**Floor-mounted six-axis arm with vacuum gripper, for tending press brakes**

**Who needs it**
- Press brake builders and cell integrators, who sell it as part of a bending cell under their own name.
- Their customers cannot staff the lifting and turning of blanks.

**What it must do**
- Carry 20 kg, centred on the tool axis, and reach 1,730 mm from the base axis to the wrist centre.
- Hold steel blanks of up to 10 kg. On a 540 × 490 mm blank, the front 100 mm stays free for the dies.
- Sweep at least 300° about the vertical.
- Turn at 140°/s or more in the large joints and 300°/s or more in the wrist.
- Repeat within ±0.1 mm.
- If power fails, hold its pose and its blank, and still know its position next morning.
- If control of the sweep fails, stop against something solid.

**Limits**
- 400 kg at most, complete with its floor mounting and gripper.
- Fixed footprint, plugs included, within 850 × 850 mm.
- Oil mist, mill scale and sharp sheet edges; IP54.

**What it connects to**
- Concrete floor.
- 380 V three-phase, 4.5 kW; shop air at 6 bar. The control cabinet stands apart.
- Tool face to ISO 9409-1-50-4-M6.
- Integrators' fitters connect it with plugs, and change any motor without cutting a lead.

**Volume, cost and making**
- 300 a year.
- Cost to make below €12,000, without the cabinet.
- We machine, fabricate, paint and assemble. Foundries, forges, moulders, sheet metal shops, gear cutters, platers and drive suppliers are within a day's drive.

The designer's answer:

**What the far end costs the shoulder**

I start with the arm stretched level. With a 160 mm shoulder offset, a 760 mm lower arm, and an elbow whose wrist lies 790 forward and 190 up, the reach is 160 + 760 + √(790² + 190²) = 1,732 mm. The tool face stands 110 mm beyond the wrist centre.

I let the 20 kg load's centre lie 190 mm beyond that face. At the shoulder it makes 20 × 9.81 × 1.87 = 367 N m. My mass estimates are 44 kg for the lower arm, 25 for the elbow, 13 for the forearm and 4 for the wrist, and they add about 610. The total is near 980 N m. A cycloidal reducer rated at 1,225 N m carries that directly, so I drop the spring balancer and the parallel link that I had considered. The same sum at the elbow gives about 350 N m against 490.

Every kilogram at the wrist costs the shoulder 15 N m. So the links from the elbow outward are cast aluminium, and the base, turret and lower arm are iron.

Speed sets the ratios. Motor 2 drives through 129 to 1, so 160°/s needs 3,440 rpm. Axis 3, at 126 to 1 and 175°/s, needs 3,675 rpm. At full speed all six motors run above their 3,000 rpm at rated power, motor 4 at up to 4,580, which is acceptable in short moves if the supplier confirms it.

I could straddle the shoulder with a forked lower arm, but motor 2 lies on the axis and fills the second side. The arm therefore hangs from one side, on the reducer's own bearing. The hardest sideways load in normal work is the sweep's peak of 2,400 N m, against a rating of 3,430.

**Fifteen leads through a turning base**

Six motors need a power and an encoder cable each, and the gripper needs a valve lead and two air tubes. Led round the outside of the 344 mm base, 330° of sweep would take up π × 344 × 330/360 = 990 mm of loose cable at floor level, among sheet offcuts. So the bundle rises through the middle of axis 1, and motor 1 moves 104 mm off centre. A 24-tooth pinion drives an 80-tooth gear into a hollow reducer of 36.75, or 122.5 in all. The harness is free for 600 mm between its clamps: 165° each way is 275° per metre, within the 360° that the cable is rated for.

The gear pair has 0.16 mm of backlash at 80 mm radius. Divided by 36.75, that is 0.09 mm at full reach. Positions that matter must be approached from one side.

The stop for axis 1 is a soft S355 pin with an 18 mm blade. At full reach, load and speed I estimate 570 J. As drawn, the blade should bend at about 45 kN over 10 mm, which takes 450 J. The polyurethane buffers must take the rest. A blade is cheap to renew; a cracked turret is not.

**A slim wrist**

Driving axes 5 and 6 from the elbow would take nested shafts down the forearm and matched bevel gears. At €12,000 I would rather place the motors where they work. Motor 4 drives a hollow strain wave unit by belt, 83.3 to 1 in all. Motor 5 lies across the forearm, 165 mm behind its axis, with a 1:1 belt and an 80:1 unit. Motor 6 sits inside the wrist at 50:1. The 20 kg load asks about 60 N m of axis 5, which gives 63, and of axis 4, which gives 72.

The price of this is that leads must cross two turning joints. Four pass axis 4 inside a guide tube, and motor 6's four 2.5 mm leads wind like a clock spring in a cup on axis 5.

**Holding a blank clear of the dies**

Six 80 mm cups sit in three rows, 0, 155 and 310 mm forward of the tool axis. The last cup ends at 350 and the blank at 462, which leaves 112 mm for the dies. The blank's centre is then about 190 mm off axis 6. With the blank upright, 10 × 9.81 × 0.192 = 18.8 N m, and the frame and cups bring it to about 21.5, against 22 rated. That is why this gripper stops at 10 kg although the flange carries 20.

Cups of 60 mm would be rated at 6 × 95 = 570 N. The blank would hang safely, but an upright, oily sheet at a friction of 0.2 would have only 114 N against its 98 N weight. The trade asks for at least twice the weight, so the cups are 80 mm wide: by area, 6 × 95 × (80/60)² × 0.2 = 203 N. That is barely over twice the weight and rests on a guessed friction, so a test on oily sheet must show the grip first, and then how fast an upright sheet may be swung.

**Foundry, laser and lathe**

At 300 a year, dies for the large links would have to be paid off over too few pieces, and welded boxes would need relieving before they could hold reducer seats. I use sand castings: grey iron for the base, ductile iron for the turret and lower arm, A356 beyond. They need 1.5° of draft, 3 mm of stock on machined faces, and openings that carry the cores. The three aluminium links are heat treated to T6.

Screws on aluminium are tightened only as class 8.8. At the elbow, 16 M8 screws at 13.7 kN on a 152 mm circle hold 16 × 13.7 × 0.15 × 0.076 = 2.5 kN m by friction, or 1.67 on a greasy face, against a 1.2 kN m peak.

Plates are laser cut, round pieces are turned, and the hood over motor 1 is vacuum formed. The motor covers at shoulder and elbow are spun. Motors, reducers, bearings, belts, connectors, cups and valves are bought; making reducers at this volume would break the cost aim.

**Putting it together, and taking it apart**

Turret, reducer 1 and base are joined upside down, so the harness can be looped and clamped from below. The unit then goes onto its floor plate. Shoulder, lower arm and elbow follow, with the harness drawn in while the elbow's nose is open; then forearm, wrist, covers and gripper. The thin bearings of axes 4 and 5 run in line with the reducers' own, so those reducers' screws are tightened last, with the axis turning freely.

Every motor lead ends in a latching plug. The leads of motors 5 and 6 part at the elbow bulkhead, and motor 6's again on the forearm's cheek. The rear connector plate draws out 200 mm on a service loop. Gauge notches on all six axes give zero again after a motor change. Motors 2 and 3 take their brakes out with them, so the fitters' instructions must have lower arm and forearm slung from a crane first, at whatever angle they stand. Otherwise shoulder and elbow drop under up to 980 and 350 N m.

**Check against the brief**

- Payload: met on rated torque, with the load's centre up to 190 mm beyond the tool face; axis 5 is tightest, at 20 × 9.81 × 0.3 = 59 N m, and about 1 for the wrist, of 63. Reducer 4's own bearing sees about 900 N m of bending at peak, which its supplier must confirm; otherwise it needs a larger unit or lower peaks.
- Reach: met, 1,732 mm against 1,730.
- Blanks: 10 kg not shown on torque. Axis 6 is at 21.5 of 22 N m, and the 22 counts on 69% of the motor's 0.64 × 50 = 32. Reducer 6's supplier must confirm that, or the blank must sit nearer the axis. Against 60 mm cups, the 80 mm ones add only 6 × 0.011 × 9.81 × 0.155 = 0.1 N m there. Grip on oily upright sheet is to be tested: it is 203 N by estimate, where twice the weight is 196 N.
- Free edge: met, 112 mm against 100.
- Sweep: met, 330° against 300°.
- Speed: designed for 160, 160 and 175°/s, then 330, 330 and 500°/s; to be tested with the load.
- Repeatability: to be tested.
- Power failure: the brakes hold. The shoulder's gives 16 × 129 = 2,064 N m against 980, and axis 5's, the tightest, 1.5 × 80 = 120 against 60. A battery keeps the turn counts. How long the check valve keeps the vacuum is to be tested. The ejector's valve is of a kind that opens when current fails, so that shop air keeps drawing; one that closes would leave the blank to the check valve at once. If the compressor stops too, that lasts only until its tank runs down, and then the check valve holds the blank alone.
- Solid stop: missed with the present blade, and to be tested once that is changed. The blow is 45 kN × 0.19 m = 8.5 kN m. Most of it passes through the shoulder's bearing, well above its 3,430 N m, and I estimate that the elbow's 1,660 N m is exceeded too. Reducer 1's bearing takes most of the 45 kN as a sideways push, so all three reducers must be inspected after a runaway. The arm hangs on the shoulder's bearing alone, which in an emergency stop may usually see twice its rating, if the supplier confirms it: the stop must yield at 2 × 3,430 / 0.19 = 36 kN or less. With motor 1 still pushing at 2,400 / 0.19 = 13 kN, that takes at least 570 / (36 − 13) = 25 mm. The buffers meet the blade only 24 mm above its root, so it cannot bend that far. A longer stop, or one that crushes, has to be worked out and tried, with room for the spread in its metal's strength.
- Mass: met by estimate, 361 kg with a blank, against 400.
- Footprint: met, 745 × 750 mm within 850 × 850.
- Floor: four bonded M16 anchors are drawn. Their depth in the concrete has to be worked out for the arm's tilt and the stop's blow.
- Supply: 380 V met, and the ejector runs on the shop's 6 bar. The motors add up to 9.1 kW but seldom all pull at once, so the draw over a bending cycle has to be worked out, and the drivers limited to 4.5 kW, before that is tested. The blow-off line's 2 bar regulator belongs outside the arm and isn't in the model yet.
- IP54: gaskets, O-rings and a lip seal are in place; to be tested.
- Sheet edges: the harness is sleeved, but the gripper's tubes run bare and need a sleeve too.
- Tool face: met, four M6 on a 50 mm circle, with a 31.5 mm recess and a 6 mm pin.
- Plugs, and motors changed without cutting: met.
- Cost: not costed. Sand castings, laser-cut plates, the formed hood and bought drives serve it, but parts and hours have still to be priced against the €12,000.

Weak spots still open: the wrist axes have software limits only, and the buyer has yet to say whether those will do. The gripper or its blank can strike the arm at some angles of axis 6, and the robot's program must prevent it, once those angles are worked out. On a floor the arm can also reach the ground before axis 2's forward buffer, which serves only an arm on a pedestal, so axis 2 needs a limit in the program too. Axis 2's peak of 3,000 N m would tilt the turret harder than the 2,450 N m that reducer 1's main bearing is rated for, so the drive's torque limit, still 3,000 in the model, must come down to keep the tilt within that.

The model that follows does not yet have the softer stop that I call for above. That stop keeps someone from being hurt, so it holds up the release.

design.py (build123d, millimetres) builds the pieces and their assembly, and ends with product, the parts list, where each made piece names the folder of its shop programs. Its other words: bodies: what moves as one, the first standing still; joins: how the copies of a body hold; joints: a tree, each at 0 in the pose drawn; couples: gears, screws, belts and cables; cables: drawn only; order: each copy with the way it comes from, and how far; show: about six seconds of the product at work; stands: false if it is held, hung or bolted down; mounted: what a wall, door or bench holds; yearly: how many are made in a year; spec: the ratings, loads, sizes and flows of such a product; drives: what moves each axis; tools: tool points with their payload; tolerances: datums, sizes and fits that matter, by piece. Part 1 of 5:

FILE: design.py
"""Six-axis press brake tending arm: 20 kg payload, 1,730 mm reach, with a vacuum gripper for sheet blanks."""

import math
from bisect import bisect
from functools import cache
from itertools import accumulate
from typing import NamedTuple

from build123d import *


# ---------------------------------------------------------------- axes
SHOULDER_X, SHOULDER_Z = 160, 490  # axis 2, forward of axis 1 and above the floor
ARM_LENGTH, ELBOW_OFFSET, FOREARM_LENGTH, HAND_LENGTH = 760, 190, 790, 110
POSE = (-90, -4.5, 11.5, -25, 50, 57)  # axes 1 to 6, from the upright pose
# the bare arm's ranges; in this cell the program keeps axis 2 off the floor plate, and the gripper's frame and blank off the arm
RANGES = ((-165, 165), (-85, 155), (-130, 80), (-185, 185), (-130, 130), (-360, 360))

# Each link has its own frame: x forward, y to the left, z up. The gripper's z is the tool axis.
BASE = Location()
TURRET = Rot(0, 0, POSE[0])
ARM = TURRET * Pos(SHOULDER_X, 0, SHOULDER_Z) * Rot(0, POSE[1], 0)
ELBOW = ARM * Pos(0, 0, ARM_LENGTH) * Rot(0, POSE[2], 0)
FOREARM = ELBOW * Pos(FOREARM_LENGTH, 0, ELBOW_OFFSET) * Rot(POSE[3], 0, 0)  # origin at the wrist centre
WRIST = FOREARM * Rot(0, POSE[4], 0)
TOOL = WRIST * Pos(HAND_LENGTH, 0, 0) * Rot(0, 90, 0) * Rot(0, 0, POSE[5])

# ---------------------------------------------------------------- shop sizes
STOCK, DRAFT, PLAY = 3, 1.5, 0.04  # machining stock on castings, their draft, and what comes off a pilot
EDGE_BREAK = 0.3  # on cut edges that a hand meets; it is left out of the solids
PRESS, SLIDE, END_FLOAT = 0.01, 0.02, 0.5  # a ball bearing: its tight ring's interference, what comes off a journal that slides in it, the room behind its outer ring
PITCH = {3: 0.5, 4: 0.7, 5: 0.8, 6: 1, 8: 1.25, 10: 1.5, 12: 1.75, 14: 2, 16: 2}
TAP_DRILL = {3: 2.5, 4: 3.3, 5: 4.2, 6: 5, 8: 6.8, 10: 8.5, 12: 10.2, 14: 12, 16: 14}
CLEARANCE = {3: 3.4, 4: 4.5, 5: 5.5, 6: 6.6, 8: 9, 10: 11, 12: 13.5, 16: 17.5}
COUNTERBORE = {3: 6.5, 4: 8, 5: 10, 6: 12, 8: 16, 10: 18, 12: 20, 16: 28}
CAP_HEAD = {3: (5.5, 2.5), 4: (7, 3), 5: (8.5, 4), 6: (10, 5), 8: (13, 6), 10: (16, 8), 12: (18, 10), 16: (24, 14)}  # ISO 4762: head, key
COUNTERSINK, FLAT_HEAD = {4: 9.2}, {4: (8.96, 2.5)}  # ISO 10642: head, key
UP = (Align.CENTER, Align.CENTER, Align.MIN)
X, Y, Z, BACK, RIGHT, DOWN = (1, 0, 0), (0, 1, 0), (0, 0, 1), (-1, 0, 0), (0, -1, 0), (0, 0, -1)


def face_x(x, way=1, y=0, z=0):
    return Plane((x, y, z), x_dir=(0, way, 0), z_dir=(way, 0, 0))


def face_y(y, way=1, x=0, z=0):
    return Plane((x, y, z), x_dir=(1, 0, 0), z_dir=(0, way, 0))


def face_z(z, way=1, x=0, y=0):
    return Plane((x, y, z), x_dir=(1, 0, 0), z_dir=(0, 0, way))


def flipped(plane):
    return Plane(plane.origin, x_dir=plane.x_dir, z_dir=-plane.z_dir)


def swung(turn, plane):
    return Plane(turn * plane.location)


def spigot(d):
    """The radius of a pilot that slides into a bore of d."""
    return (d - PLAY * (2 if d > 100 else 1)) / 2


def ring(pcd, count, start=0):
    return [(pcd / 2 * math.cos(a), pcd / 2 * math.sin(a)) for a in (math.radians(start + 360 * k / count) for k in range(count))]


def grid(us, vs):
    return [(u, v) for u in us for v in vs]


def span(limits):
    return limits[1] - limits[0]


def middle(limits):
    return (limits[0] + limits[1]) / 2


CENTRE = [(0, 0)]


class Screws(NamedTuple):
    """A screwed joint. The heads bear on the plane; grip is what they clamp, sink the counterbore over them, through the wall that is tapped right through, deeper what a blind thread has to spare, passage how far a grease port is drilled on; flush heads are countersunk under the plane."""
    plane: Plane
    points: list
    size: int
    length: float
    grip: float
    sink: float = 0
    through: float = 0
    deeper: float = 0
    passage: float = 0
    flush: bool = False

    @property
    def thread(self):
        return self.through or math.ceil(self.length - self.grip + 1.5 * PITCH[self.size]) + self.deeper

    @property
    def drilled(self):
        return self.through or self.passage or self.thread + math.ceil(2.5 * PITCH[self.size])

    def seen_from(self, plane):
        return self._replace(plane=Plane(plane.location.inverse() * self.plane.location))


class Seat(NamedTuple):
    """A bored seat that goes in from the plane. inner is the hole in its floor, lead its chamfer, above what is cleared over its mouth."""
    plane: Plane
    d: float
    depth: float
    inner: float = 0
    lead: float = 0.8
    above: float = 0


class Mark(NamedTuple):
    """One of the two notches that lie in line across a joint when its axis stands at zero, so that a gauge blade drops into both. It runs out along the plane's x and is cut down from the plane."""
    plane: Plane
    length: float = 8
    depth: float = 10


MARK_WIDTH = 5


class Motor(NamedTuple):
    """AC servo with brake and absolute encoder. Its flange face is z = 0 and its shaft points up."""
    frame: int
    length: int
    flange: int
    pilot: int
    spigot: float
    pcd: int
    screw: int
    shaft: int
    shaft_length: int
    key: int
    kg: float
    name: str


class Plug(NamedTuple):
    """A latching motor plug. It goes on along z, side off the middle line; its latch lies at +x and keys it. A tail leads its cable away along -x; with none, the cable leaves straight."""
    width: float
    depth: float
    height: float
    tail: float
    side: float


class Reducer(NamedTuple):
    """Closed reducer with its own output bearing. Its flange seats on z = 0 and its output face looks up at rise; a flange below zero lies on the input side."""
    od: float
    flange: float
    pcd: float
    count: int
    below: float
    depth: float
    above: float
    height: float
    output: float
    rise: float
    ratio: float
    kg: float
    name: str


# ---------------------------------------------------------------- motors and reducers
MOTOR_1 = Motor(130, 165, 13, 110, 5, 145, 8, 22, 45, 6, 11.5, "AC servo motor 3 kW, 9.5 N m, 130 frame, with thermal protector, 24 V brake 12 N m and absolute encoder")
MOTOR_2 = Motor(130, 195, 13, 110, 5, 145, 8, 24, 50, 8, 14, "AC servo motor 3.6 kW, 11.5 N m, 130 frame, with thermal protector, 24 V brake 16 N m and absolute encoder")
MOTOR_3 = Motor(100, 145, 12, 95, 5, 115, 8, 19, 40, 6, 6, "AC servo motor 1.5 kW, 4.8 N m, 100 frame, with thermal protector, 24 V brake 8 N m and absolute encoder")
MOTOR_45 = Motor(60, 110, 6, 50, 3, 70, 5, 14, 30, 5, 1.7, "AC servo motor 400 W, 1.27 N m, 60 frame, with 24 V brake 1.5 N m and absolute encoder")
MOTOR_6 = Motor(60, 100, 6, 50, 3, 70, 5, 11, 25, 4, 1.3, "AC servo motor 200 W, 0.64 N m, 60 frame, with 24 V brake 1.3 N m and absolute encoder")
STATOR_SHARE, BRAKE_SHARE, ENCODER_SHARE = 0.58, 0.82, 0.84  # where stator and brake end, along a motor; its encoder's diameter
# Power and encoder plugs. On motors 1 to 3 they go on from outside, square to the brake. The slim ones lie on the rear end of motors 4 to 6, inside the motor's outline, and pass the guide tube.
ANGLED_PLUGS, SLIM_PLUGS = (Plug(22, 22, 18, 20, 10), Plug(16, 16, 14, 20, -12)), (Plug(13, 11, 17, 0, 6), Plug(10, 9, 17, 0, -7.5))
SOCKET_NOSE, SOCKET_BASE, LATCH_T, LATCH_RIDGE, LATCH_CATCH = 7, (2, 7), 1, 0.9, 0.5  # the base under an angled and under a slim plug
# An O-ring lies round the spigot of motors 1 to 3, in a recess of the housing's pilot, and the motor's plain flange squeezes it by 23%: ring, and the recess's diameter and depth
MOTOR_RING, MOTOR_RECESS = {110: (110, 2), 95: (95, 1.5)}, {110: (115.4, 1.55), 95: (99, 1.15)}

REDUCER_1 = Reducer(250, 22, 230, 10, 210, 16, 210, 48, 186, 56, 36.75, 19.5, "cycloidal reducer, hollow, size 100, 36.75 to 1, 980 N m, main bearings 2450 N m")
REDUCER_2 = Reducer(244, 16, 224, 16, 200, 36, 196, 32, 182, 42, 129, 17, "cycloidal reducer, size 125, 129 to 1, 1225 N m, main bearings 3430 N m")
REDUCER_3 = Reducer(166, 12, 152, 16, 134, 30, 130, 22, 118, 30, 126, 6.5, "cycloidal reducer, size 50, 126 to 1, 490 N m, main bearings 1660 N m")
REDUCER_4 = Reducer(147, 11, 132, 12, 115, 32.5, 115, 20, 97, 25, 50, 4.1, "strain wave reducer, size 32, flange mounted with hollow input, 50 to 1, 76 N m")
REDUCER_5 = Reducer(107, -8, 96, 8, 80, 8, 84, 10, 64, 17, 80, 1.2, "strain wave reducer, short unit 25 with input shaft, 80 to 1, 63 N m")
REDUCER_6 = Reducer(97, 8, 88.5, 8, 80, 28, 72, 16, 62, 18, 50, 1.1, "strain wave reducer, unit 20 with motor flange, 50 to 1, 25 N m")


def case_screws(plane, unit, size, length, through=0):
    outward = plane.offset(unit.flange)
    return Screws(outward if unit.flange > 0 else flipped(outward), ring(unit.pcd, unit.count, 180 / unit.count), size, length, abs(unit.flange), through=through)


def output_screws(plane, unit, pcd, count, size, length, grip, sink):
    return Screws(plane.offset(unit.rise + grip), ring(pcd, count, 180 / count), size, length, grip, sink)


def motor_screws(plane, motor, length, through=0):
    return Screws(flipped(plane).offset(motor.flange), ring(motor.pcd, 4, 45), motor.screw, length, motor.flange, through=through)


def motor_seats(plane, motor, depth, inner):
    """The recess for a motor's O-ring, and the pilot bore under it."""
    (d, deep), mouth = MOTOR_RECESS[motor.pilot], flipped(plane)
    return Seat(mouth, d, deep, inner=motor.pilot, lead=0), Seat(mouth.offset(-deep), motor.pilot, depth - deep, inner=inner, lead=0.3, above=deep)


def shaft_screw(plane, motor, size, length, grip):
    return Screws(plane.offset(motor.shaft_length + grip), CENTRE, size, length, grip)


# ---------------------------------------------------------------- floor plate and base
PLATE_X, PLATE_WIDTH, PLATE_T, PLATE_CORNER = (-230, 330), 750, 20, 12
ANCHORS, ANCHOR_SIZE, ANCHOR_HEIGHT = grid((-185, 285), (-340, 340)), 16, 48
FOOT_LENGTH, FOOT_WIDTH, FOOT_TOP, FOOT_CORNER = 368, 470, 52, 28
BASE_D, BASE_TOP = 344, 215
TAIL_X, TAIL_WIDTH, TAIL_TOP, TAIL_WALL = -270, 236, 170, 13
TAIL_WINDOW, TAIL_MID, TAIL_FLOOR = (176, 98), 97, 30
BASE_ROOM_D, WELL_D, DECK_Z, DECK_BOSS_D = 316, 306, (78, 100), 210  # rooms under and over the base's deck
WEEPS, WEEP_D, WEEP_DEPTH = [swung(Rot(0, 0, a), face_x(170, z=DECK_Z[1] + 3)) for a in (60, 120)], 8, 28  # what gets past the skirt runs out of the well here; the deck is closed
BASE_MARK = Mark(Plane((0, 163, BASE_TOP), Y, Z))
BASE_BOLTS = Screws(face_z(46), grid((-148, 148), (-160, 160)), 16, 45, 26, sink=7, through=PLATE_T)
EYES = Screws(face_z(50), grid((-150, 150), (-205, 205)), 12, 20, 0, sink=3, through=30)
DOWELS, DOWEL_D, DOWEL_LENGTH, DOWEL_Z = grid((0,), (-205, 205)), 12, 30, 5
DOWEL_SLOT = (4, 17)  # the second dowel stands in a slot: centres, depth
SMALL_BUFFER, LARGE_BUFFER, BUFFER_STUD = (20, 12, 6), (30, 20, 8), 8  # diameter, height, thread; the stud's length
# The axis 1 stop stands in a socket. Its buffers take a slow overrun. In a runaway at full reach, load and speed (570 J) its blade bends over about 10 mm at 45 kN and is renewed. That overloads the reducers' bearings: before release, a stop that yields at 36 kN or less over at least 25 mm has to replace it
STOP_AT, STOP_BLADE, STOP_HEIGHT, STOP_ROOT = face_z(TAIL_TOP, 1, -190), 18, 44, 3
STOP_SEAT, STOP_BOSS = Seat(STOP_AT, 36, 43, lead=0), (64, 68, 52)
STOP_SCREW = Screws(face_x(-220, -1, z=136), CENTRE, 8, 25, 12, sink=2)
STOP_SCREW_HOLE = STOP_SCREW._replace(grip=STOP_SCREW.grip + 2)  # runs out into the socket
STOP_BUFFERS = [Screws(face_y(way * STOP_BLADE / 2, way, STOP_AT.origin.X, 197), CENTRE, LARGE_BUFFER[2], BUFFER_STUD, 0) for way in (-1, 1)]
CLAMP_FOOT, CLAMP_RISE = 2, 29
BASE_CLAMP_SCREW = Screws(face_z(DECK_Z[0] - CLAMP_FOOT, -1, -100, 4), CENTRE, 6, 12, CLAMP_FOOT)
EARTH_AT, EARTH_BOSS, EARTH_FACE = face_x(-170, -1, z=90), 20, 22  # bare boss for the earth lead, behind the connector plate
TERMINAL_T, LOCK_WASHER_T = 1.7, 1.6
EARTH_SCREW = Screws(EARTH_AT.offset(TERMINAL_T + LOCK_WASHER_T), CENTRE, 6, 12, TERMINAL_T + LOCK_WASHER_T)

GASKET_T, GASKET_GAP = 1, 0.8  # nitrile sheet, free and squeezed
PANEL_T, PANEL_SIZE, CONNECTOR_FOOT = 4, (216, 128), 6
PANEL_AT = face_x(TAIL_X - GASKET_GAP, -1, z=TAIL_MID)  # connector plate, from its inner face
PANEL_SCREWS = Screws(PANEL_AT.offset(PANEL_T), grid((-96, -32, 32, 96), (-57, 57)), 5, 12, PANEL_T + GASKET_GAP)
CONNECTORS, CONNECTOR_CUTOUT, CONNECTOR_HOLES = (-60, -4), (35, 82), grid((-16, 16), (-51.5, 51.5))  # power and signal: rectangular connectors size 16B
POWER_KEYS, SIGNAL_KEYS = grid((-12,), (-31, 31)), grid((12,), (-31, 31))  # coding pins: neither plug enters the other socket
CONNECTOR_SCREWS = Screws(PANEL_AT.offset(PANEL_T + CONNECTOR_FOOT), [(u + du, v) for u in CONNECTORS for du, v in CONNECTOR_HOLES], 4, 10, CONNECTOR_FOOT, through=PANEL_T)
AIR_INLETS = Screws(PANEL_AT.offset(PANEL_T), grid((44, 72), (-34,)), 12, 12, PANEL_T)
BATTERY_AT, BATTERY_SIZE, BATTERY_LEAD_D, BATTERY_LEAD_V = (56, 14), (60, 62, 22), 7, -25
BATTERY_SCREWS = Screws(PANEL_AT.offset(PANEL_T + 3), [(BATTERY_AT[0] + du, BATTERY_AT[1]) for du in (-25, 25)], 3, 6, 3, through=PANEL_T)
BOARD_SIZE, BOARD_T, BOARD_HOLES, STANDOFF = (56, 44), 1.6, grid((-23, 23), (-17, 17)), 8
BOARD_AT = flipped(PANEL_AT.shift_origin(PANEL_AT.from_local_coords(BATTERY_AT))).offset(STANDOFF)
BOARD_SCREWS = Screws(BOARD_AT.offset(BOARD_T), BOARD_HOLES, 3, 6, BOARD_T)
STANDOFFS = Screws(BOARD_AT.offset(-STANDOFF), BOARD_HOLES, 3, 3, 0, through=PANEL_T)

# ---------------------------------------------------------------- axis 1
TURRET_UNDERSIDE = 160
REDUCER_1_AT = face_z(TURRET_UNDERSIDE, -1)
CASE_1_SCREWS = case_screws(REDUCER_1_AT, REDUCER_1, 10, 35)
CARRIER_1_SCREWS = output_screws(REDUCER_1_AT, REDUCER_1, 145, 10, 12, 45, 24, 3)
CARRIER_1_SEAT = Seat(face_z(109), REDUCER_1.output, 5, inner=54)
CASE_1_SEAT = Seat(REDUCER_1_AT, REDUCER_1.below, 17, inner=204)
GEAR_BEARING, TUBE_SEAL = (70, 90, 10), (60, 80, 8)  # 6814 and lip seal: bore, outside, width
GEAR_BEARING_Z, CHAMBER_TOP = 203, 204
GEAR_BEARING_SEAT = Seat(face_z(CHAMBER_TOP, -1), GEAR_BEARING[1], GEAR_BEARING_Z + GEAR_BEARING[2] + END_FLOAT - CHAMBER_TOP, inner=74)
TUBE_SEAL_SEAT = Seat(GEAR_BEARING_SEAT.plane.offset(-GEAR_BEARING_SEAT.depth), TUBE_SEAL[1], TUBE_SEAL[2] + 0.5, inner=68)
TUBE_1_AT, TUBE_1_BORE, TUBE_1_LENGTH, TUBE_1_FLANGE = face_z(80), 52, 152, (96, 5)
TUBE_1_FACE = Seat(face_z(DECK_Z[0], -1), TUBE_1_FLANGE[0] + 2, 2, inner=54, lead=0)
TUBE_1_SEAT = Seat(flipped(TUBE_1_AT), TUBE_SEAL[0], 30, inner=54)
TUBE_1_BUSH = (48, 58, 12)  # bore, collar, length
TUBE_1_RING, TUBE_1_GROOVE = (56, 2), (56.8, 2.5, 15)  # O-ring; its groove: diameter, width, place
TUBE_1_SCREWS = Screws(flipped(TUBE_1_AT).offset(TUBE_1_FLANGE[1]), ring(80, 4, 45), 5, 16, TUBE_1_FLANGE[1])
DRAIN_1, DRAIN_1_AT, DRAIN_1_D = Screws(face_x(170, z=90), CENTRE, 14, 12, 0, passage=132), (40, 0), 8  # the old grease leaves under the reducer, through the deck
DRAIN_1_MOUTH, DRAIN_1_DEPTH = CARRIER_1_SEAT.plane.offset(-CARRIER_1_SEAT.depth), 11
MODULE, GEAR_TEETH, PINION_TEETH, BACKLASH = 2, 80, 24, 0.08
GEAR_AT, GEAR_WIDTH, GEAR_BORE, GEAR_PILOT = face_z(182), 18, 63, (80, 3.5)
GEAR_SCREWS = Screws(GEAR_AT.offset(12), ring(102, 6, 30), 5, 20, 12, sink=6)
MOTOR_1_X = -MODULE * (GEAR_TEETH + PINION_TEETH) / 2
MOTOR_1_AT = face_z(230, -1, MOTOR_1_X)
MOTOR_1_SCREWS = motor_screws(MOTOR_1_AT, MOTOR_1, 25)._replace(deeper=2)
MOTOR_1_RECESS, MOTOR_1_SEAT = motor_seats(MOTOR_1_AT, MOTOR_1, 5.5, 57)
PINION_TURN = 180 / PINION_TEETH  # a gap of the pinion faces the centre gear
PINION_AT = face_z(180, 1, MOTOR_1_X).rotated((0, 0, PINION_TURN))
PINION_WIDTH, PINION_HUB, PINION_LENGTH, PINION_SCREW_Z = 22, 40, 40, 31
PINION_ROOM = 5  # under the pinion: its cored pocket opens fully into reducer 1's seat

# ---------------------------------------------------------------- turret
SPIGOT_D, SKIRT_D, SKIRT_Z, SKIRT_TOP = 292, 334, 218, 256
DECK_X, DECK_WIDTH, DECK_TOP, DECK_CORNER, DECK_WALL = (-210, 130), 208, 320, 42, 10
DECK_FLOOR, DECK_OPENING_X, DECK_OPENING_WIDTH, MOTOR_1_PAD = 227, (-178, 2), 142, 138
DUCT_X, DUCT_Z, DUCT_MOUTH, DUCT_SIZE, DUCT_ROOM = -66, 276, -185, (116, 84), (92, 60)
DUCT_COVER_SIZE, DUCT_COVER_T = (110, 78), 3
DUCT_SCREWS = Screws(face_y(DUCT_MOUTH - GASKET_GAP - DUCT_COVER_T, -1, DUCT_X, DUCT_Z), grid((-47, 47), (-31, 31)), 5, 12, GASKET_GAP + DUCT_COVER_T)
SLEEVE_D, NOTCH, GROMMET_Y = 36, 44, -161  # sleeved harness, and the notch for its grommet
BARREL_D, BARREL_Y, BARREL_EDGE = 268, (-22, 80), 9
NECK_KNEE_Z, NECK_TOE, NECK_REAR_X, NECK_WALL = 450, (156, 222), 62, 10
LUG_1_X, LUG_1_Z, LUG_1_WIDTH = (173, 213), (180, 250), 28
LUG_1_WEB = 56  # it passes over the stop, and makes the lug stronger than the stop's blade
LUG_2_X, LUG_2_Z, LUG_2_Y = (60, 158), (268, 302), -118
BUFFER_2 = Screws(face_x(155, 1, -102, 285), CENTRE, SMALL_BUFFER[2], BUFFER_STUD, 0, sink=4)  # forward stop, for an arm on a pedestal
POST_X, POST_Z, POST_Y = (36, 78), (312, 380), -106  # rear stop: the arm's pad lands on its buffer at -88 degrees
REAR_BUFFER_2 = Screws(swung(Pos(middle(POST_X), 0, POST_Z[1]) * Rot(DRAFT, 0, 0), face_z(0, 1, 0, -85)), CENTRE, LARGE_BUFFER[2], BUFFER_STUD, 0)
MARK_PAD, MARK_PAD_Z, MARK_PAD_Y = (28, 18), 342, -40
TURRET_MARKS = [Mark(Plane((0, BASE_MARK.plane.origin.Y, SKIRT_Z), Y, DOWN)), Mark(Plane((SHOULDER_X, MARK_PAD_Y, MARK_PAD_Z + 12), DOWN, RIGHT), 24, 8)]  # axes 1 and 2
COVER_1_X, COVER_1_WIDTH, COVER_1_HEIGHT, COVER_1_FLANGE, COVER_1_T = (-186, 8), 154, 84, 13, 3
FOAM_T, SPACER_D, SPACER_T = 3, 8, 2  # the hood's foam gasket, and the spacers that its screws clamp
COVER_1_AT = face_z(DECK_TOP + SPACER_T)
COVER_1_SCREWS = Screws(COVER_1_AT.offset(COVER_1_T), grid((-150, -89, -28), (-84, 84)), 5, 12, COVER_1_T + SPACER_T, through=DECK_WALL)
GREASE_1 = Screws(face_z(DECK_FLOOR), grid((-22,), (-62, 62)), 10, 10, 0, through=DECK_FLOOR - CHAMBER_TOP)  # fill and vent
BUNDLE_D, CABLE_CLAMP_Z, CABLE_CLAMP_EAR = 34, (237, 249), 6  # the harness, and where the turret grips it
CABLE_CLAMP_SCREWS = Screws(face_z(CABLE_CLAMP_Z[0] + CABLE_CLAMP_EAR), grid((-6,), (-50, 50)), 5, 25, CABLE_CLAMP_Z[0] + CABLE_CLAMP_EAR - DECK_FLOOR)

# ---------------------------------------------------------------- axis 2
REDUCER_2_AT = face_y(BARREL_Y[0] + REDUCER_2.flange, -1, SHOULDER_X, SHOULDER_Z)
CASE_2_SCREWS = case_screws(REDUCER_2_AT, REDUCER_2, 10, 35)
FLANGE_2_SEAT = Seat(REDUCER_2_AT.offset(REDUCER_2.flange), REDUCER_2.od + 2, REDUCER_2.flange, inner=194, lead=0)
CASE_2_SEAT = Seat(REDUCER_2_AT, REDUCER_2.below, 38, inner=MOTOR_2.pilot - 2 * STOCK)
MOTOR_2_AT, MOTOR_2_WELL = face_y(46, -1, SHOULDER_X, SHOULDER_Z), 180
MOTOR_2_SCREWS = motor_screws(MOTOR_2_AT, MOTOR_2, 25, through=14)
MOTOR_2_FACE = Seat(flipped(MOTOR_2_AT).offset(STOCK), 172, STOCK, inner=CASE_2_SEAT.inner, lead=0)
MOTOR_2_RECESS, MOTOR_2_SEAT = motor_seats(MOTOR_2_AT, MOTOR_2, MOTOR_2_SCREWS.through + 1, CASE_2_SEAT.inner)
INPUT_2_SCREW = shaft_screw(MOTOR_2_AT, MOTOR_2, 6, 40, 26)
OUTLET_2 = Screws(swung(Pos(SHOULDER_X, 0, SHOULDER_Z) * Rot(0, 30, 0), face_x(-133, -1, 35)), CENTRE, 10, 10, 0, passage=82)  # grease and air leave on the motor's side
SPUN_T = 1.5
COVER_2_AT, COVER_2 = face_y(BARREL_Y[1], 1, SHOULDER_X, SHOULDER_Z), (190, 190, 222)  # diameter, length, flange
COVER_2_STEP = (165, 135)  # it narrows round the encoder: diameter, and where
COVER_2_SCREWS = Screws(COVER_2_AT.offset(SPUN_T), ring(209, 4, 45), 5, 12, SPUN_T)

# ---------------------------------------------------------------- lower arm
# along the arm, outer and inner side, half width, fullness
ARM_ROWS = [(-98, -114, -47, 98, 6), (30, -124, -47, 96, 6), (80, -137, -50, 89, 5.5), (140, -151, -60, 75, 5), (220, -167, -79, 63, 4.5), (300, -180, -93, 57, 4.5),
            (400, -191, -104, 55, 4.5), (490, -195, -108, 54, 4.5), (580, -190, -104, 56, 4.5), (660, -172, -93, 63, 5), (720, -151, -84, 73, 6), (836, -137, -83, 76, 6)]
ARM_WALL = 9
HUB_2, HUB_3 = (201, -44, 168, -84), (157, -80, 126, -112)  # diameter, inner face, pocket, pocket floor
WINDOW_2, WINDOW_3 = (190, 68, -105), (610, 44, -128)  # place and width of the teardrop's tip, where it begins
ARM_PADS, ARM_LUG = ((263, -181), (549, -200)), (678, -92, 82)
STOP_PAD, STOP_PAD_AT, STOP_PAD_X = (38, 40), (-85, 103), -95  # meets the turret's rear buffer
FINGER_Y, FINGER_Z, FINGER_WIDTH = (-104, -51), (638, 660), 24  # carries the rear buffer of axis 3
REAR_BUFFER_3 = Screws(face_x(-FINGER_WIDTH / 2, -1, -63, middle(FINGER_Z)), CENTRE, SMALL_BUFFER[2], BUFFER_STUD, 0)
ARM_MARKS = [Mark(Plane((0, HUB_2[1], -98), DOWN, Y)), Mark(Plane((-75, HUB_3[1], ARM_LENGTH), BACK, Y))]  # axes 2 and 3
HUB_2_SEAT = Seat(face_y(HUB_2[1]), REDUCER_2.output, 4, inner=104)
HUB_3_SEAT = Seat(face_y(HUB_3[1], 1, 0, ARM_LENGTH), REDUCER_3.output, 4, inner=60)
HUB_RELIEF = 12  # cast recess in each hub, where the grease enters the reducer
REDUCER_2_IN_ARM = face_y(REDUCER_2_AT.origin.Y, -1)
CARRIER_2_SCREWS = output_screws(REDUCER_2_IN_ARM, REDUCER_2, 138, 12, 12, 45, 23, 14)
GREASE_2 = Screws(face_y(HUB_2[3], -1), [(30, -30)], 10, 10, 0, through=HUB_2[1] - HUB_RELIEF - HUB_2[3])
GREASE_3 = Screws(face_y(HUB_3[3], -1, 0, ARM_LENGTH), [(0, 19)], 10, 10, 0, through=HUB_3[1] - HUB_RELIEF - HUB_3[3])
CLAMP_SCREWS = [Screws(face_y(y - CLAMP_FOOT, -1, 0, z), CENTRE, 6, 12, CLAMP_FOOT) for z, y in ((132, -94), (632, -118))]
FEED_RIB_WIDTH, FEED_RIB_TOPS = 24, (-86, -116)  # a rib inside the shell ties each clamp boss to its hub, and feeds it as the casting freezes

# ---------------------------------------------------------------- axis 3 and elbow housing
ELBOW_D, ELBOW_Y = 194, (-76, 58)
REDUCER_3_AT = face_y(-54, -1)
REDUCER_3_IN_ARM = face_y(REDUCER_3_AT.origin.Y, -1, 0, ARM_LENGTH)
CASE_3_SCREWS = case_screws(REDUCER_3_AT, REDUCER_3, 8, 30)  # 16 x 13.7 kN on a 152 circle hold 2,500 N m dry and 1,670 on a greasy face, against a peak of 1,200
CARRIER_3_SCREWS = output_screws(REDUCER_3_IN_ARM, REDUCER_3, 90, 8, 10, 35, 17, 12)
FLANGE_3_SEAT = Seat(face_y(ELBOW_Y[0], -1), REDUCER_3.od + 2, 22, inner=128)
CASE_3_SEAT = Seat(REDUCER_3_AT, REDUCER_3.below, 31, inner=MOTOR_3.pilot - 2 * STOCK)
MOTOR_3_AT, MOTOR_3_WELL = face_y(-9, -1), 152
MOTOR_3_SCREWS = motor_screws(MOTOR_3_AT, MOTOR_3, 25, through=14)
MOTOR_3_FACE = Seat(flipped(MOTOR_3_AT).offset(STOCK), 142, STOCK, inner=CASE_3_SEAT.inner, lead=0)
MOTOR_3_RECESS, MOTOR_3_SEAT = motor_seats(MOTOR_3_AT, MOTOR_3, MOTOR_3_SCREWS.through + 1, CASE_3_SEAT.inner)
INPUT_3_SCREW = shaft_screw(MOTOR_3_AT, MOTOR_3, 5, 30, 19)
OUTLET_3 = Screws(face_x(-96.5, -1, -20), CENTRE, 10, 10, 0, passage=53)  # grease and air leave on the motor's side
COVER_3_AT, COVER_3 = face_y(ELBOW_Y[1]), (156, 86, 186)  # diameter, length, flange
COVER_3_SCREWS = Screws(COVER_3_AT.offset(SPUN_T), ring(174, 4, 0), 4, 10, SPUN_T)
ELBOW_REAR, ELBOW_NOSE, ELBOW_WALL, BULKHEAD_T = 40, 222, 7, 12
# along the forearm, half height, right and left side, fullness
HEAD_ROWS = [(ELBOW_REAR - STOCK, 74, -118, 64, 3), (100, 76, -118, 68, 3), (150, 80, -113, 78, 2.7), (190, 85, -97, 85, 2.2), (ELBOW_NOSE + STOCK, 87, -87, 87, 2)]
# height over axis 3, rear and front, right and left side, fullness
NECK_ROWS = [(0, -60, 88, -70, 52, 4), (40, -45, 106, -70, 52, 4), (75, 8, 128, -70, 52, 4), (100, 44, 160, -70, 52, 4), (124, 48, 190, -70, 52, 4), (175, 50, 198, -68, 52, 4)]
# The neck's core, from the side. It leaves a full web where the neck's front meets the barrel, through which the reducer's seat is fed as the casting freezes
NECK_ROOM = [(10, 40), (48, 40), (108, 80), (140, 110), (150, 150), (62, 150), (60, 92)]
NECK_ROOM_EDGE = 9  # on the motor's side the core is rounded like the neck, so the wall runs on round the corner
REAR_COVER_X, REAR_COVER_EDGE, COVER_WALL = -32, 36, 4
REAR_COVER_SCREWS = Screws(face_x(ELBOW_REAR - 10, -1, z=ELBOW_OFFSET), [(22, 62), (22, -62), (-40, 42), (-40, -42)], 5, 20, 10, sink=3, through=BULKHEAD_T)
LUG_3_X, LUG_3_Z, LUG_3_Y = (82, 106), (81, 102), -103
BUFFER_3 = Screws(face_z(82, -1, 94, -90), CENTRE, SMALL_BUFFER[2], BUFFER_STUD, 0, sink=4)
REAR_STOP_3, REAR_LUG_T, REAR_LUG_REACH, REAR_LUG_Y = -133, 20, (78, 121), -74  # the angle at which the barrel's lug meets the arm's buffer
MARK_4_TURN = Rot(22.5, 0, 0)  # between two of the forearm's screws
ELBOW_MARKS = [Mark(Plane((-80, ELBOW_Y[0], 0), BACK, RIGHT), 20, 8), Mark(swung(Pos(ELBOW_NOSE, 0, ELBOW_OFFSET) * MARK_4_TURN, Plane((0, 81.5, 0), Y, X)), 10)]  # axes 3 and 4
ENTRY_AT, ENTRY_BOSS, ENTRY_BORE, ENTRY_WALL = face_y(-100, -1, 73, 118), 58, 36, 16
ENTRY_FACE = Seat(ENTRY_AT.offset(STOCK), ENTRY_BOSS + 2, STOCK, inner=ENTRY_BORE, lead=0, above=14)
ENTRY_SCREWS = Screws(ENTRY_AT.offset(4), ring(47, 2), 4, 12, 4)
VALVE_PAD_X, VALVE_PAD_Z, VALVE_PAD_WIDTH, BRACKET_T, VALVE_EAR = (56, 160), 280, 40, 4, 6
BRACKET_X, BRACKET_WIDTH = (0, 236), 120
BRACKET_SCREWS = Screws(face_z(VALVE_PAD_Z + BRACKET_T), grid((70, 146), (0,)), 6, 16, BRACKET_T, through=26)
VALVE_LEAD_X, VALVE_LEAD_D = 108, 16
VALVE_LEADS = {"air": (0, 3.5), "blow-off air": (3.5, -2), "valves": (-3.5, -2.5)}  # their places in the grommet
# filter, ejector and valve: place, length, width, height
VACUUM_Y, VALVE_PORT, PUSH_IN = -35, 18, 17  # the filter's and the ejector's ports lie in line; how far a tube goes into one
VALVE_UNITS = [((44, VACUUM_Y), 56, 38, 34), ((143, VACUUM_Y), 92, 36, 42), ((172, 34), 96, 30, 56)]
FILTER_PORT_X = -16  # the gripper's tube leaves the filter's right side
# their ears stand at opposite corners, clear of the tubes above and of the housing's pad below
VALVE_EARS = [[(way * (length / 2 + 6), hand * way * (width / 2 - 5)) for way in (-1, 1)] for (_, length, width, _), hand in zip(VALVE_UNITS, (-1, 1, 1))]
VALVE_SCREWS = Screws(face_z(VALVE_PAD_Z + BRACKET_T + VALVE_EAR), [(x + u, y + v) for ((x, y), *_), ears in zip(VALVE_UNITS, VALVE_EARS) for u, v in ears], 4, 10, VALVE_EAR, through=BRACKET_T)

# ---------------------------------------------------------------- belts: HTD 5M, 9 wide
BELT_PITCH, BELT_WIDTH, BELT_BACK, BELT_LAND, BELT_TOOTH = 5, 9, 1.2, 0.6, ((1.4, 0), (0.9, 1.8))
SMALL_PULLEY, LARGE_PULLEY, PULLEY_FACE, PULLEY_FLANGE = (24, 27, 7.5), (40, 54, 14), 11, 1  # teeth, hub diameter, hub length
BELT_4, BELT_5 = (60, 68.82), (90, 165)  # teeth, centre distance

# ---------------------------------------------------------------- axis 4
REDUCER_4_AT = face_x(205, 1, z=ELBOW_OFFSET)
CASE_4_SCREWS = case_screws(REDUCER_4_AT, REDUCER_4, 5, 25)
FLANGE_4_SEAT = Seat(face_x(ELBOW_NOSE, 1, z=ELBOW_OFFSET), REDUCER_4.od + 2, 17, inner=109)
CASE_4_SEAT = Seat(REDUCER_4_AT, REDUCER_4.below, 34, inner=109)
NOSE_WALL_X, INPUT_4_END, INPUT_4_D = 184, -39.5, 54
SHAFT_BEARING = (35, 47, 7)  # 6807
GUARD_TUBE, GUARD_LENGTH, GUARD_BOSS, TUBE_PRESS = (50, 40), 102.5, (60, 28), 0.04  # a still tube keeps the harness off the drive shaft
# The bearing's seat goes right through its boss, so that it is bored from the nose in line with reducer 4's pilot. The guard is pressed into its other end.
SHAFT_BEARING_SEAT = Seat(face_x(ELBOW_REAR, -1, z=ELBOW_OFFSET), SHAFT_BEARING[1], GUARD_BOSS[1], inner=SHAFT_BEARING[1] - 2 * STOCK)
GUARD_SEAT = SHAFT_BEARING_SEAT._replace(plane=flipped(SHAFT_BEARING_SEAT.plane).offset(GUARD_BOSS[1]))
GUARD_AT = flipped(SHAFT_BEARING_SEAT.plane).offset(SHAFT_BEARING[2] + END_FLOAT)
SHAFT_4_AT = flipped(REDUCER_4_AT.offset(INPUT_4_END))
SHAFT_4_LENGTH, SHAFT_4_BORE, SHAFT_4_BODY, SHAFT_4_END, SHAFT_4_FLANGE, SHAFT_4_LIP = 152, 28, 37, 34, (62, 6), 2
SHAFT_4_SCREWS = Screws(SHAFT_4_AT.offset(SHAFT_4_FLANGE[1]), ring(45, 6), 4, 12, SHAFT_4_FLANGE[1])
MOTOR_PLATE_T, SLOT = 6, 3
MOTOR_4_AT = face_x(ELBOW_REAR, -1, -BELT_4[1], ELBOW_OFFSET)
MOTOR_4_SCREWS = motor_screws(MOTOR_4_AT, MOTOR_45, 12, through=MOTOR_PLATE_T)
PLATE_4_SCREWS = Screws(MOTOR_4_AT.offset(MOTOR_PLATE_T), grid((-22, 6), (-46, 46)), 4, 16, MOTOR_PLATE_T, through=BULKHEAD_T)
PLATE_4_OUTLINE = [(-34, -53), (14, -53), (33, -29), (33, 29), (14, 53), (-34, 53)]
MOTOR_WINDOW, CABLE_WINDOW = (67, 76), (44, 20)
# the leads of motors 5 and 6 part at the bulkhead, so that the roll belt can be changed: power under the shaft, signal over it
POWER_WINDOW, SIGNAL_WINDOW = (face_x(ELBOW_REAR, -1, 8, ELBOW_OFFSET + way * 51) for way in (-1, 1))
WRIST_PLUG_D, WRIST_PLUG_ENDS, WRIST_PLUGS = 16, (-38, 38), grid((10, -10), (0,))
HUB_4_AT = face_x(REDUCER_4_AT.origin.X + REDUCER_4.rise - FOREARM_LENGTH)  # in the forearm's frame
HUB_4_D, HUB_4_T, HUB_4_LIP, HUB_4_PILOT, HUB_4_BOSS = 160, 10, 4, (96, 5), (48, 26)
REDUCER_4_IN_FOREARM = HUB_4_AT.offset(-REDUCER_4.rise)
HUB_4_SCREWS = output_screws(REDUCER_4_IN_FOREARM, REDUCER_4, 72, 12, 5, 16, 8, 7)
TUBE_4, TUBE_4_LENGTH, TUBE_4_SEAT = (25, 2), 248, 24  # a slim plug passes its bore beside three leads

# ---------------------------------------------------------------- forearm
ROOT_X, ROOT_FLANGE = HUB_4_AT.origin.X + HUB_4_T, 14
# along the forearm, half width, half height, fullness
FOREARM_ROWS = [(-542, 77, 77, 2), (-512, 67, 66, 2), (-475, 58, 57, 2), (-400, 53, 51, 2.1), (-310, 56, 50, 2.6), (-250, 67, 51, 3.8),
                (-200, 76, 53, 5), (-120, 80, 58, 6), (-40, 80, 64, 6), (66, 80, 66, 6)]
FOREARM_ROOM = [(-565, 44, 44, 2), (-480, 46, 46, 2), (-400, 46, 44, 2.1), (-320, 47, 43, 2.4), (-250, 52, 44, 3.2), (-190, 53, 46, 4), (-111, 53, 47, 4)]
CHEEK_Y, FORK_GAP, FORK_X, FAR_CHEEK_D = 62, 102, -100, 96
ROOT_SEAT = Seat(face_x(ROOT_X, -1), HUB_4_PILOT[0], 6, inner=86)
ROOT_SCREWS = Screws(face_x(ROOT_X + ROOT_FLANGE), ring(138, 8), 6, 25, ROOT_FLANGE, through=HUB_4_T + HUB_4_LIP)
SCALLOPS, SCALLOP_D, SCALLOP_LENGTH = ring(173, 8), 48, 42  # room for the screw heads, as a side cutter leaves it
# side covers: along the forearm, half height, depth
BELT_COVER_ROWS = [(-238, 47, 40), (-150, 51, 40), (-50, 61, 40), (64, 64, 40)]
CABLE_COVER_ROWS = [(-238, 41, 22), (-100, 47, 29), (47.5, 47.5, 31)]
BELT_COVER_SCREWS = Screws(face_y(-CHEEK_Y - 12, -1), [(-227, 0), (-107, 45), (-107, -45), (-42, 53), (-42, -53)], 4, 20, 12, sink=3, deeper=4)
CABLE_COVER_SCREWS = Screws(face_y(CHEEK_Y + 8), [(-227, 0), (-106, 35), (-106, -35), (-52, 36), (-52, -36)], 4, 16, 8, sink=3, deeper=4)
EAR_X, EAR_WIDTH = (40, 60), 18  # on the far cheek, for the notch of axis 5
FOREARM_MARKS = [Mark(swung(MARK_4_TURN, Plane((ROOT_X, 77, 0), Y, BACK))), Mark(Plane((54, CHEEK_Y, 0), X, Y), 10, 12)]  # axes 4 and 5
CLIP_T, CLIP_WIDTH, TUBE_CLIP_D, LEAD_CLIP_D, CLIP_BOSS = 1.5, 12, 20.5, 10.5, 20
TUBE_CLIP_SCREW = Screws(face_z(59 + CLIP_T, 1, -262, -20), CENTRE, 5, 8, CLIP_T)
LEAD_CLIP_SCREW = Screws(face_y(CHEEK_Y + CLIP_T, 1, -131, 11), CENTRE, 4, 10, CLIP_T, through=10)
# Motor 6's leads part again on the far cheek, beside motor 5's plugs, so that the forearm comes off and the coil is renewed without a lead being cut
COIL_SOCKET_AT, COIL_SOCKET, COIL_SOCKET_EAR = Plane((-75, CHEEK_Y, 0), Y, BACK), (16, 26, 10), 3  # height, width, length
COIL_SOCKET_SCREWS = Screws(face_y(CHEEK_Y + COIL_SOCKET_EAR, 1, COIL_SOCKET_AT.origin.X + COIL_SOCKET[2] / 2), grid((0,), (-18, 18)), 4, 12, COIL_SOCKET_EAR, through=11)

# ---------------------------------------------------------------- axis 5
REDUCER_5_AT = face_y(-CHEEK_Y)
CASE_5_SCREWS = case_screws(REDUCER_5_AT, REDUCER_5, 5, 18, through=11)
CASE_5_SEAT = Seat(flipped(REDUCER_5_AT), REDUCER_5.above, 13, inner=78)
MOTOR_5_AT = face_y(-CHEEK_Y, -1, -BELT_5[1])
MOTOR_5_SCREWS = motor_screws(MOTOR_5_AT, MOTOR_45, 12, through=MOTOR_PLATE_T)
PLATE_5_SCREWS = Screws(MOTOR_5_AT.offset(MOTOR_PLATE_T), grid((-40, 40), (-16, 16)), 4, 12, MOTOR_PLATE_T, through=10)
PLATE_5_OUTLINE = [(-48, -22), (-34, -33), (34, -33), (48, -22), (48, 22), (34, 33), (-34, 33), (-48, 22)]
CABLE_PORT = (72, 50)
WRIST_BEARING = (55, 72, 9)  # 6811
CAP_AT, CAP_D, CAP_T, CAP_SPIGOT, CAP_BORE, CAP_PCD = face_y(CHEEK_Y, -1), 80, 4, 58, 48, 66
CAP_SEAT = Seat(flipped(CAP_AT), CAP_SPIGOT, 13, inner=CAP_SPIGOT - 2 * STOCK)
CAP_SCREWS = Screws(flipped(CAP_AT).offset(CAP_T), ring(CAP_PCD, 4, 45), 4, 12, CAP_T, through=11, flush=True)
CAP_JACKS = Screws(CAP_SCREWS.plane, ring(CAP_PCD, 2), 4, 12, 0, through=CAP_T)  # two of its screws go in here to lift the cap out
# The cap's outer face is a smooth, greased cup for the coil of motor 6's leads. They come in through a gate in its wall.
COIL_CUP_D, COIL_CUP_DEPTH, COIL_GATE, COIL_GATE_TURN = 77, 11, 20, 205
COIL_LEADS, COIL_LEAD_D, COIL_LEAD_STEP = ("motor", "brake", "encoder supply", "encoder data"), 2.5, 2.7  # as far as the bore they are bonded into a band, which stands on its edge

# ---------------------------------------------------------------- wrist and axis 6
WRIST_REAR, WRIST_NOSE, WRIST_Y, WRIST_HUB_D, WRIST_ROOM_D = -48, 80, 48, 84, 74
WRIST_ROWS = [(WRIST_REAR - STOCK, 43, 43, 4), (-15, 45, 46, 3.5), (25, 45, 48, 3), (55, 47.5, 49, 2.3), (WRIST_NOSE + STOCK, 49.5, 49.5, 2)]
WRIST_CAP_ROWS = [(-78, 37, 37, 4), (WRIST_REAR + STOCK, 43.5, 43.5, 4)]
WRIST_CAP_SCREWS = Screws(face_x(WRIST_REAR - 8, -1), ring(86, 4, 45), 4, 16, 8, sink=3)
OUTPUT_5_SEAT = Seat(face_y(-WRIST_Y, -1), REDUCER_5.output, 3)
OUTPUT_5_SCREWS = output_screws(REDUCER_5_AT, REDUCER_5, 42, 12, 6, 16, 6.5, 0)
OUTPUT_5_RECESS = Seat(OUTPUT_5_SCREWS.plane.offset(14), 54, 14, lead=0)  # one recess takes all their heads
WRIST_BEARING_SEAT = Seat(face_y(WRIST_Y), WRIST_BEARING[1] - PRESS, WRIST_BEARING[2] + END_FLOAT, inner=64)
REDUCER_6_AT = face_x(WRIST_NOSE)
CASE_6_SCREWS = case_screws(REDUCER_6_AT, REDUCER_6, 4, 16)
CASE_6_SEAT = Seat(REDUCER_6_AT, REDUCER_6.below, 42, inner=WRIST_ROOM_D)
MOTOR_6_AT = REDUCER_6_AT.offset(-REDUCER_6.depth)
MOTOR_6_SCREWS = motor_screws(MOTOR_6_AT, MOTOR_6, 16)
MOTOR_6_RING = (53, 1.5)  # the motor's flange shuts reducer 6's grease in, on this O-ring

INPUT_6_SCREW = shaft_screw(MOTOR_6_AT, MOTOR_6, 4, 16, 8)
WRIST_MARK = Mark(Plane((WRIST_NOSE, 46.5, 0), Y, X), 8, 14)  # for axes 5 and 6
TIE_6_AT, TIE_6_R = swung(Rot(45, 0, 0), face_x(-41)), 32  # where motor 6's leads are tied to its encoder
REDUCER_6_IN_TOOL = face_z(WRIST_NOSE - HAND_LENGTH)
# tool flange to ISO 9409-1-50-4-M6
FLANGE_D, FLANGE_T, FLANGE_RECESS, FLANGE_PILOT, FLANGE_PCD, PIN_D = 63, 12, (31.5, 6), (30, 2), 50, 6
FLANGE_SCREWS = output_screws(REDUCER_6_IN_TOOL, REDUCER_6, 48, 8, 4, 16, 7, 5)
PIN_AT, PIN_LENGTH = (FLANGE_PCD / 2, 0), 12
FLANGE_MARK = Mark(Plane((0, 29.5, 0), Y, Z), 6, FLANGE_T / 2)

# ---------------------------------------------------------------- harness: each lead's diameter, and its place in the bundle at the base's clamp
HARNESS = {"power 1": (9, -4.5, -11), "power 2": (9, 4.5, 11), "power 3": (7, 12, 3.5), "power 4": (5, 12.5, -3), "power 5": (5, 6, 3), "power 6": (5, 6.5, -3),
           "signal 1": (6, 3.5, -12), "signal 2": (6, -3.5, 12), "signal 3": (5, 0.5, 5.5), "signal 4": (5, 0.5, -5.5), "signal 5": (5, 0.5, 0), "signal 6": (5, -4.5, 3),
           "valves": (4, -4.5, -3), "air": (6, -11, 4), "blow-off air": (6, -11, -4)}

# ---------------------------------------------------------------- gripper, for blanks up to 10 kg: their centre lies 190 mm off axis 6
ADAPTER_STEPS, ADAPTER_PILOT = ((92, 10), (106, 22), (100, 25), (112, 38)), (25, 4)  # diameter of each step, and the z where it ends
ADAPTER_CHAMFERS = (9, 5)  # the first two steps pass the fork's root at the ends of axis 5
ADAPTER_SCREWS = Screws(face_z(26), ring(FLANGE_PCD, 4, 45), 6, 35, 26, sink=12, through=FLANGE_T)
BLOCK_SIZE, BLOCK_Z = (70, 80), (ADAPTER_STEPS[-1][1], 138)
BLOCK_RECESS, PIN_DEPTH = Seat(face_z(BLOCK_Z[0], -1), ADAPTER_PILOT[0], ADAPTER_PILOT[1] + 1, lead=0.5), 9
BLOCK_PIN_AT, BLOCK_PIN_D = (0, 32), PIN_D + 0.02  # the gripper goes back on in one place and one way
GRIPPER_T, FRAME_T, TRUSS_HALF, TRUSS_TIP, TRUSS_CHORD = 6, 8, 195, 18, 13
BLOCK_SCREWS = Screws(face_z(BLOCK_Z[1] + FRAME_T), grid((-22, 22), (-30, 30)), 8, 120, BLOCK_Z[1] - BLOCK_Z[0] + FRAME_T)
TIE_Y, TIE_SECTION = 175, (25, 20)
TRUSS_AT = [face_x(way * BLOCK_SIZE[0] / 2, way) for way in (-1, 1)]
TRUSS_SCREWS = [Screws(at.offset(GRIPPER_T), grid((-16, 16), (54,)), 8, 16, GRIPPER_T) for at in TRUSS_AT]
TRUSS_RING = [Screws(at.offset(GRIPPER_T), [(u, v + 100) for u, v in ring(34, 6)], 5, 16, GRIPPER_T) for at in TRUSS_AT]
TIE_SCREWS = [Screws(at.offset(GRIPPER_T), grid((-TIE_Y, TIE_Y), (BLOCK_Z[1] - TIE_SECTION[1] / 2,)), 6, 16, GRIPPER_T) for at in TRUSS_AT]
FRAME_SCREWS = Screws(face_z(BLOCK_Z[1] + FRAME_T), grid((-10, 10), (-TIE_Y, TIE_Y)), 6, 25, FRAME_T, through=TIE_SECTION[1])
FRAME_X, FRAME_RAIL, CUPS = (-41, 330), 36, grid((0, 155, 310), (-140, 140))
CUP_D, CUP_HEIGHT, STEM_SIZE, STEM_COLLAR = 80, 18, 12, 12
MANIFOLD_X, MANIFOLD_SIZE = 155, (24, 70, 22)
MANIFOLD_SCREWS = Screws(face_z(BLOCK_Z[1] - 5, -1, MANIFOLD_X), grid((0,), (-41, 41)), 4, 12, 5, through=FRAME_T)
SHEET_X, SHEET_WIDTH, SHEET_T = (-78, 462), 490, 1.5
SHEET_Z = BLOCK_Z[1] + FRAME_T + STEM_COLLAR + CUP_HEIGHT


# ================================================================ sculpted bodies
def section(x, y0, y1, z0, z1, n, mid, slope, side):
    """The outline across X at x: y0 to y1 wide at height mid, z0 to z1 high. n: 2 an ellipse, 3 full, 6 nearly square; (above, below) if they differ. Both halves lean in from mid by slope, the draft."""
    y, half, edges = (y0 + y1) / 2, (y1 - y0) / 2, []
    for high, power in zip((z1 - mid, z0 - mid), n if isinstance(n, tuple) else (n, n)):
        if abs(high) < 1e-6:
            edges.append(Edge.make_line((x, y1, mid), (x, y0, mid)))
            continue
        lean = min(slope * abs(high), 0.6 * half)
        turns = [k * math.pi / 400 for k in range(401)]
        rise = [abs(math.sin(t)) ** (2 / power) if 0 < k < 400 else 0 for k, t in enumerate(turns)]
        fine = [Vector(x, y + (half - lean * r) * math.copysign(abs(math.cos(t)) ** (2 / power), math.cos(t)), mid + high * r) for t, r in zip(turns, rise)]
        run = [0, *accumulate((b - a).length for a, b in zip(fine, fine[1:]))]
        spots = [(bisect(run, s := run[-1] * k / 12) - 1, s) for k in range(1, 12)]
        points = [fine[0], *(fine[i] + (fine[i + 1] - fine[i]) * ((s - run[i]) / (run[i + 1] - run[i])) for i, s in spots), fine[-1]]
        ways = [Vector(0, -lean, way * high).normalized() * (run[-1] / 12) for way in (1, -1)]
        edges.append(Edge.make_spline(points, ways, parameters=list(range(13)), scale=False))
    return Wire([edges[side < 0], Edge.make_line((x, y0, mid), (x, y1, mid))] if side else edges)


def rounded(s, depth, how):
    """Rows that close the end s over depth: a "dome", a barrel about "y" or "z" (which narrows at its tip, for draft), or "flat" with an edge of that radius."""
    x, y0, y1, z0, z1, n, mid = s
    y, out = (y0 + y1) / 2, []
    for f in ((0.04,) if how == "y" else ()) + (0.12, 0.2, 0.3, 0.4, 0.5, 0.6, 0.7, 0.8, 0.87, 0.93, 0.97, 0.99, 1):
        fy, fz = {"dome": (f, f), "y": (1, f), "z": (f, 1 - (1 - f) ** 4 * 1.3), "flat": (1, 1)}[how]
        edge = abs(depth) * (1 - f) * (how == "flat")
        out.append((x + depth * (1 - math.sqrt(1 - f * f)), y + (y0 - y) * fy + edge, y + (y1 - y) * fy - edge, mid + (z0 - mid) * fz + edge, mid + (z1 - mid) * fz - edge, n, mid))
    return out


def even(rows):
    """Rows at even steps, on curves that pass through the given ones and never overshoot them: a loft through uneven sections bulges."""
    flat = [(*r[:5], *(r[5] if isinstance(r[5], tuple) else (r[5], r[5])), r[6]) for r in rows]
    steps = [math.hypot(b[0] - a[0], max(abs(v - u) for u, v in zip(a[1:5], b[1:5]))) for a, b in zip(flat, flat[1:])]
    rates = [[(v - u) / h for u, v in zip(a, b)] for a, b, h in zip(flat, flat[1:], steps)]
    slopes = [rates[0], *([2 * p * q / (p + q) if p * q > 0 else 0 for p, q in zip(a, b)] for a, b in zip(rates, rates[1:])), rates[-1]]
    out, count = [], min(max(round(sum(steps) / 15), 20), 40)
    for i in range(count):
        s, k = i * sum(steps) / (count - 1), 0
        while k < len(steps) - 1 and s > steps[k]:
            s, k = s - steps[k], k + 1
        t, h = s / steps[k], steps[k]
        r = [(1 + 2 * t) * (1 - t) ** 2 * a + t * (1 - t) ** 2 * h * p + t * t * (3 - 2 * t) * b + t * t * (t - 1) * h * q for a, b, p, q in zip(flat[k], flat[k + 1], slopes[k], slopes[k + 1])]
        out.append((*r[:5], (r[5], r[6]), r[7]))
    return out


def laid(rows, wall, start, end, past):
    rows = [(*r[:5], r[5] if len(r) > 5 else 2.5, r[6] if len(r) > 6 else (r[3] + r[4]) / 2) for r in rows]
    if wall:
        slope = lambda k, i: (rows[min(k + 1, len(rows) - 1)][i] - rows[max(k - 1, 0)][i]) / (rows[min(k + 1, len(rows) - 1)][0] - rows[max(k - 1, 0)][0])
        rows = [(r[0], *(r[i] + wall * math.hypot(1, slope(k, i)) * (1 if i % 2 else -1) for i in range(1, 5)), *r[5:]) for k, r in enumerate(rows)]
    for way, how in ((1, start), (-1, end)):
        first, rest = (rows[0], rows[1:]) if way > 0 else (rows[-1], rows[-2::-1])
        first = (first[0] + way * (wall if how else -past * bool(wall)), *first[1:])
        rows = ((rounded(first, way * max(how[0] - wall, 1), how[1]) if how else [first]) + rest)[::way]
    return even(rows)


def body(rows, wall=0.0, start=None, end=None, side=0, past=1.0, draft=1.5, at=Plane.XY):
    """A smooth solid along X through rows (x, y0, y1, z0, z1, n, mid); n and mid may be left off; mid = z0 (a flat bottom) is for solid bodies with square or dome ends only.
    start, end: (depth, "dome", "y", "z" or "flat") closes that end inside the first or last x, round or with an edge radius, and the next row lies further in than depth; None cuts it square and leaves it open.
    With wall: the room inside, which runs past an open end. side: 1 or -1 gives only what lies above or below mid; a room then reaches 1 past it, so that a half shell is the one less the other. at: where X, Y and Z lie."""
    rows = [(*r[:6], r[6] - side * bool(wall)) for r in laid(rows, wall, start, end, past)]
    near = [(rows[max(k - 1, 0)], rows[min(k + 1, len(rows) - 1)]) for k in range(len(rows))]
    steep = [min(math.hypot(1, max(abs(b[1] - a[1]), abs(b[2] - a[2])) / (b[0] - a[0])), 4) for a, b in near]
    return Solid.make_loft([at * section(*r, math.tan(math.radians(draft)) * s, side) for r, s in zip(rows, steep)])


# ================================================================ features
def drum(plane, d, start, end):
    """A cylinder along the plane's normal."""
    return Solid.make_cylinder(d / 2, abs(end - start), plane.offset(min(start, end)))


def slab(plane, size, start, end, at=(0, 0), corner=0):
    """A rectangular prism along the plane's normal."""
    with BuildPart() as prism:
        with BuildSketch(plane.offset(start)), Locations(at):
            RectangleRounded(*size, corner) if corner else Rectangle(*size)
        extrude(amount=end - start)
    return prism.part


def spun(profile, plane=Plane.XY):
    """A solid of revolution about the plane's normal, from (radius, height) points."""
    outline = Face(Wire.make_polygon([(r, 0, z) for r, z in profile]))
    return Solid.revolve(outline, 360, Axis.Z).moved(plane.location)


def lug(plane, size, at, reach, corner=4):
    """A cast lug that tapers away from the plane."""
    with BuildPart() as taper:
        for amount in reach:
            root = plane.shift_origin(plane.from_local_coords(at))
            with BuildSketch():
                RectangleRounded(*size, corner)
            add(extrude(amount=abs(amount), taper=DRAFT, mode=Mode.PRIVATE).moved((root if amount > 0 else flipped(root)).location))
    return taper.part
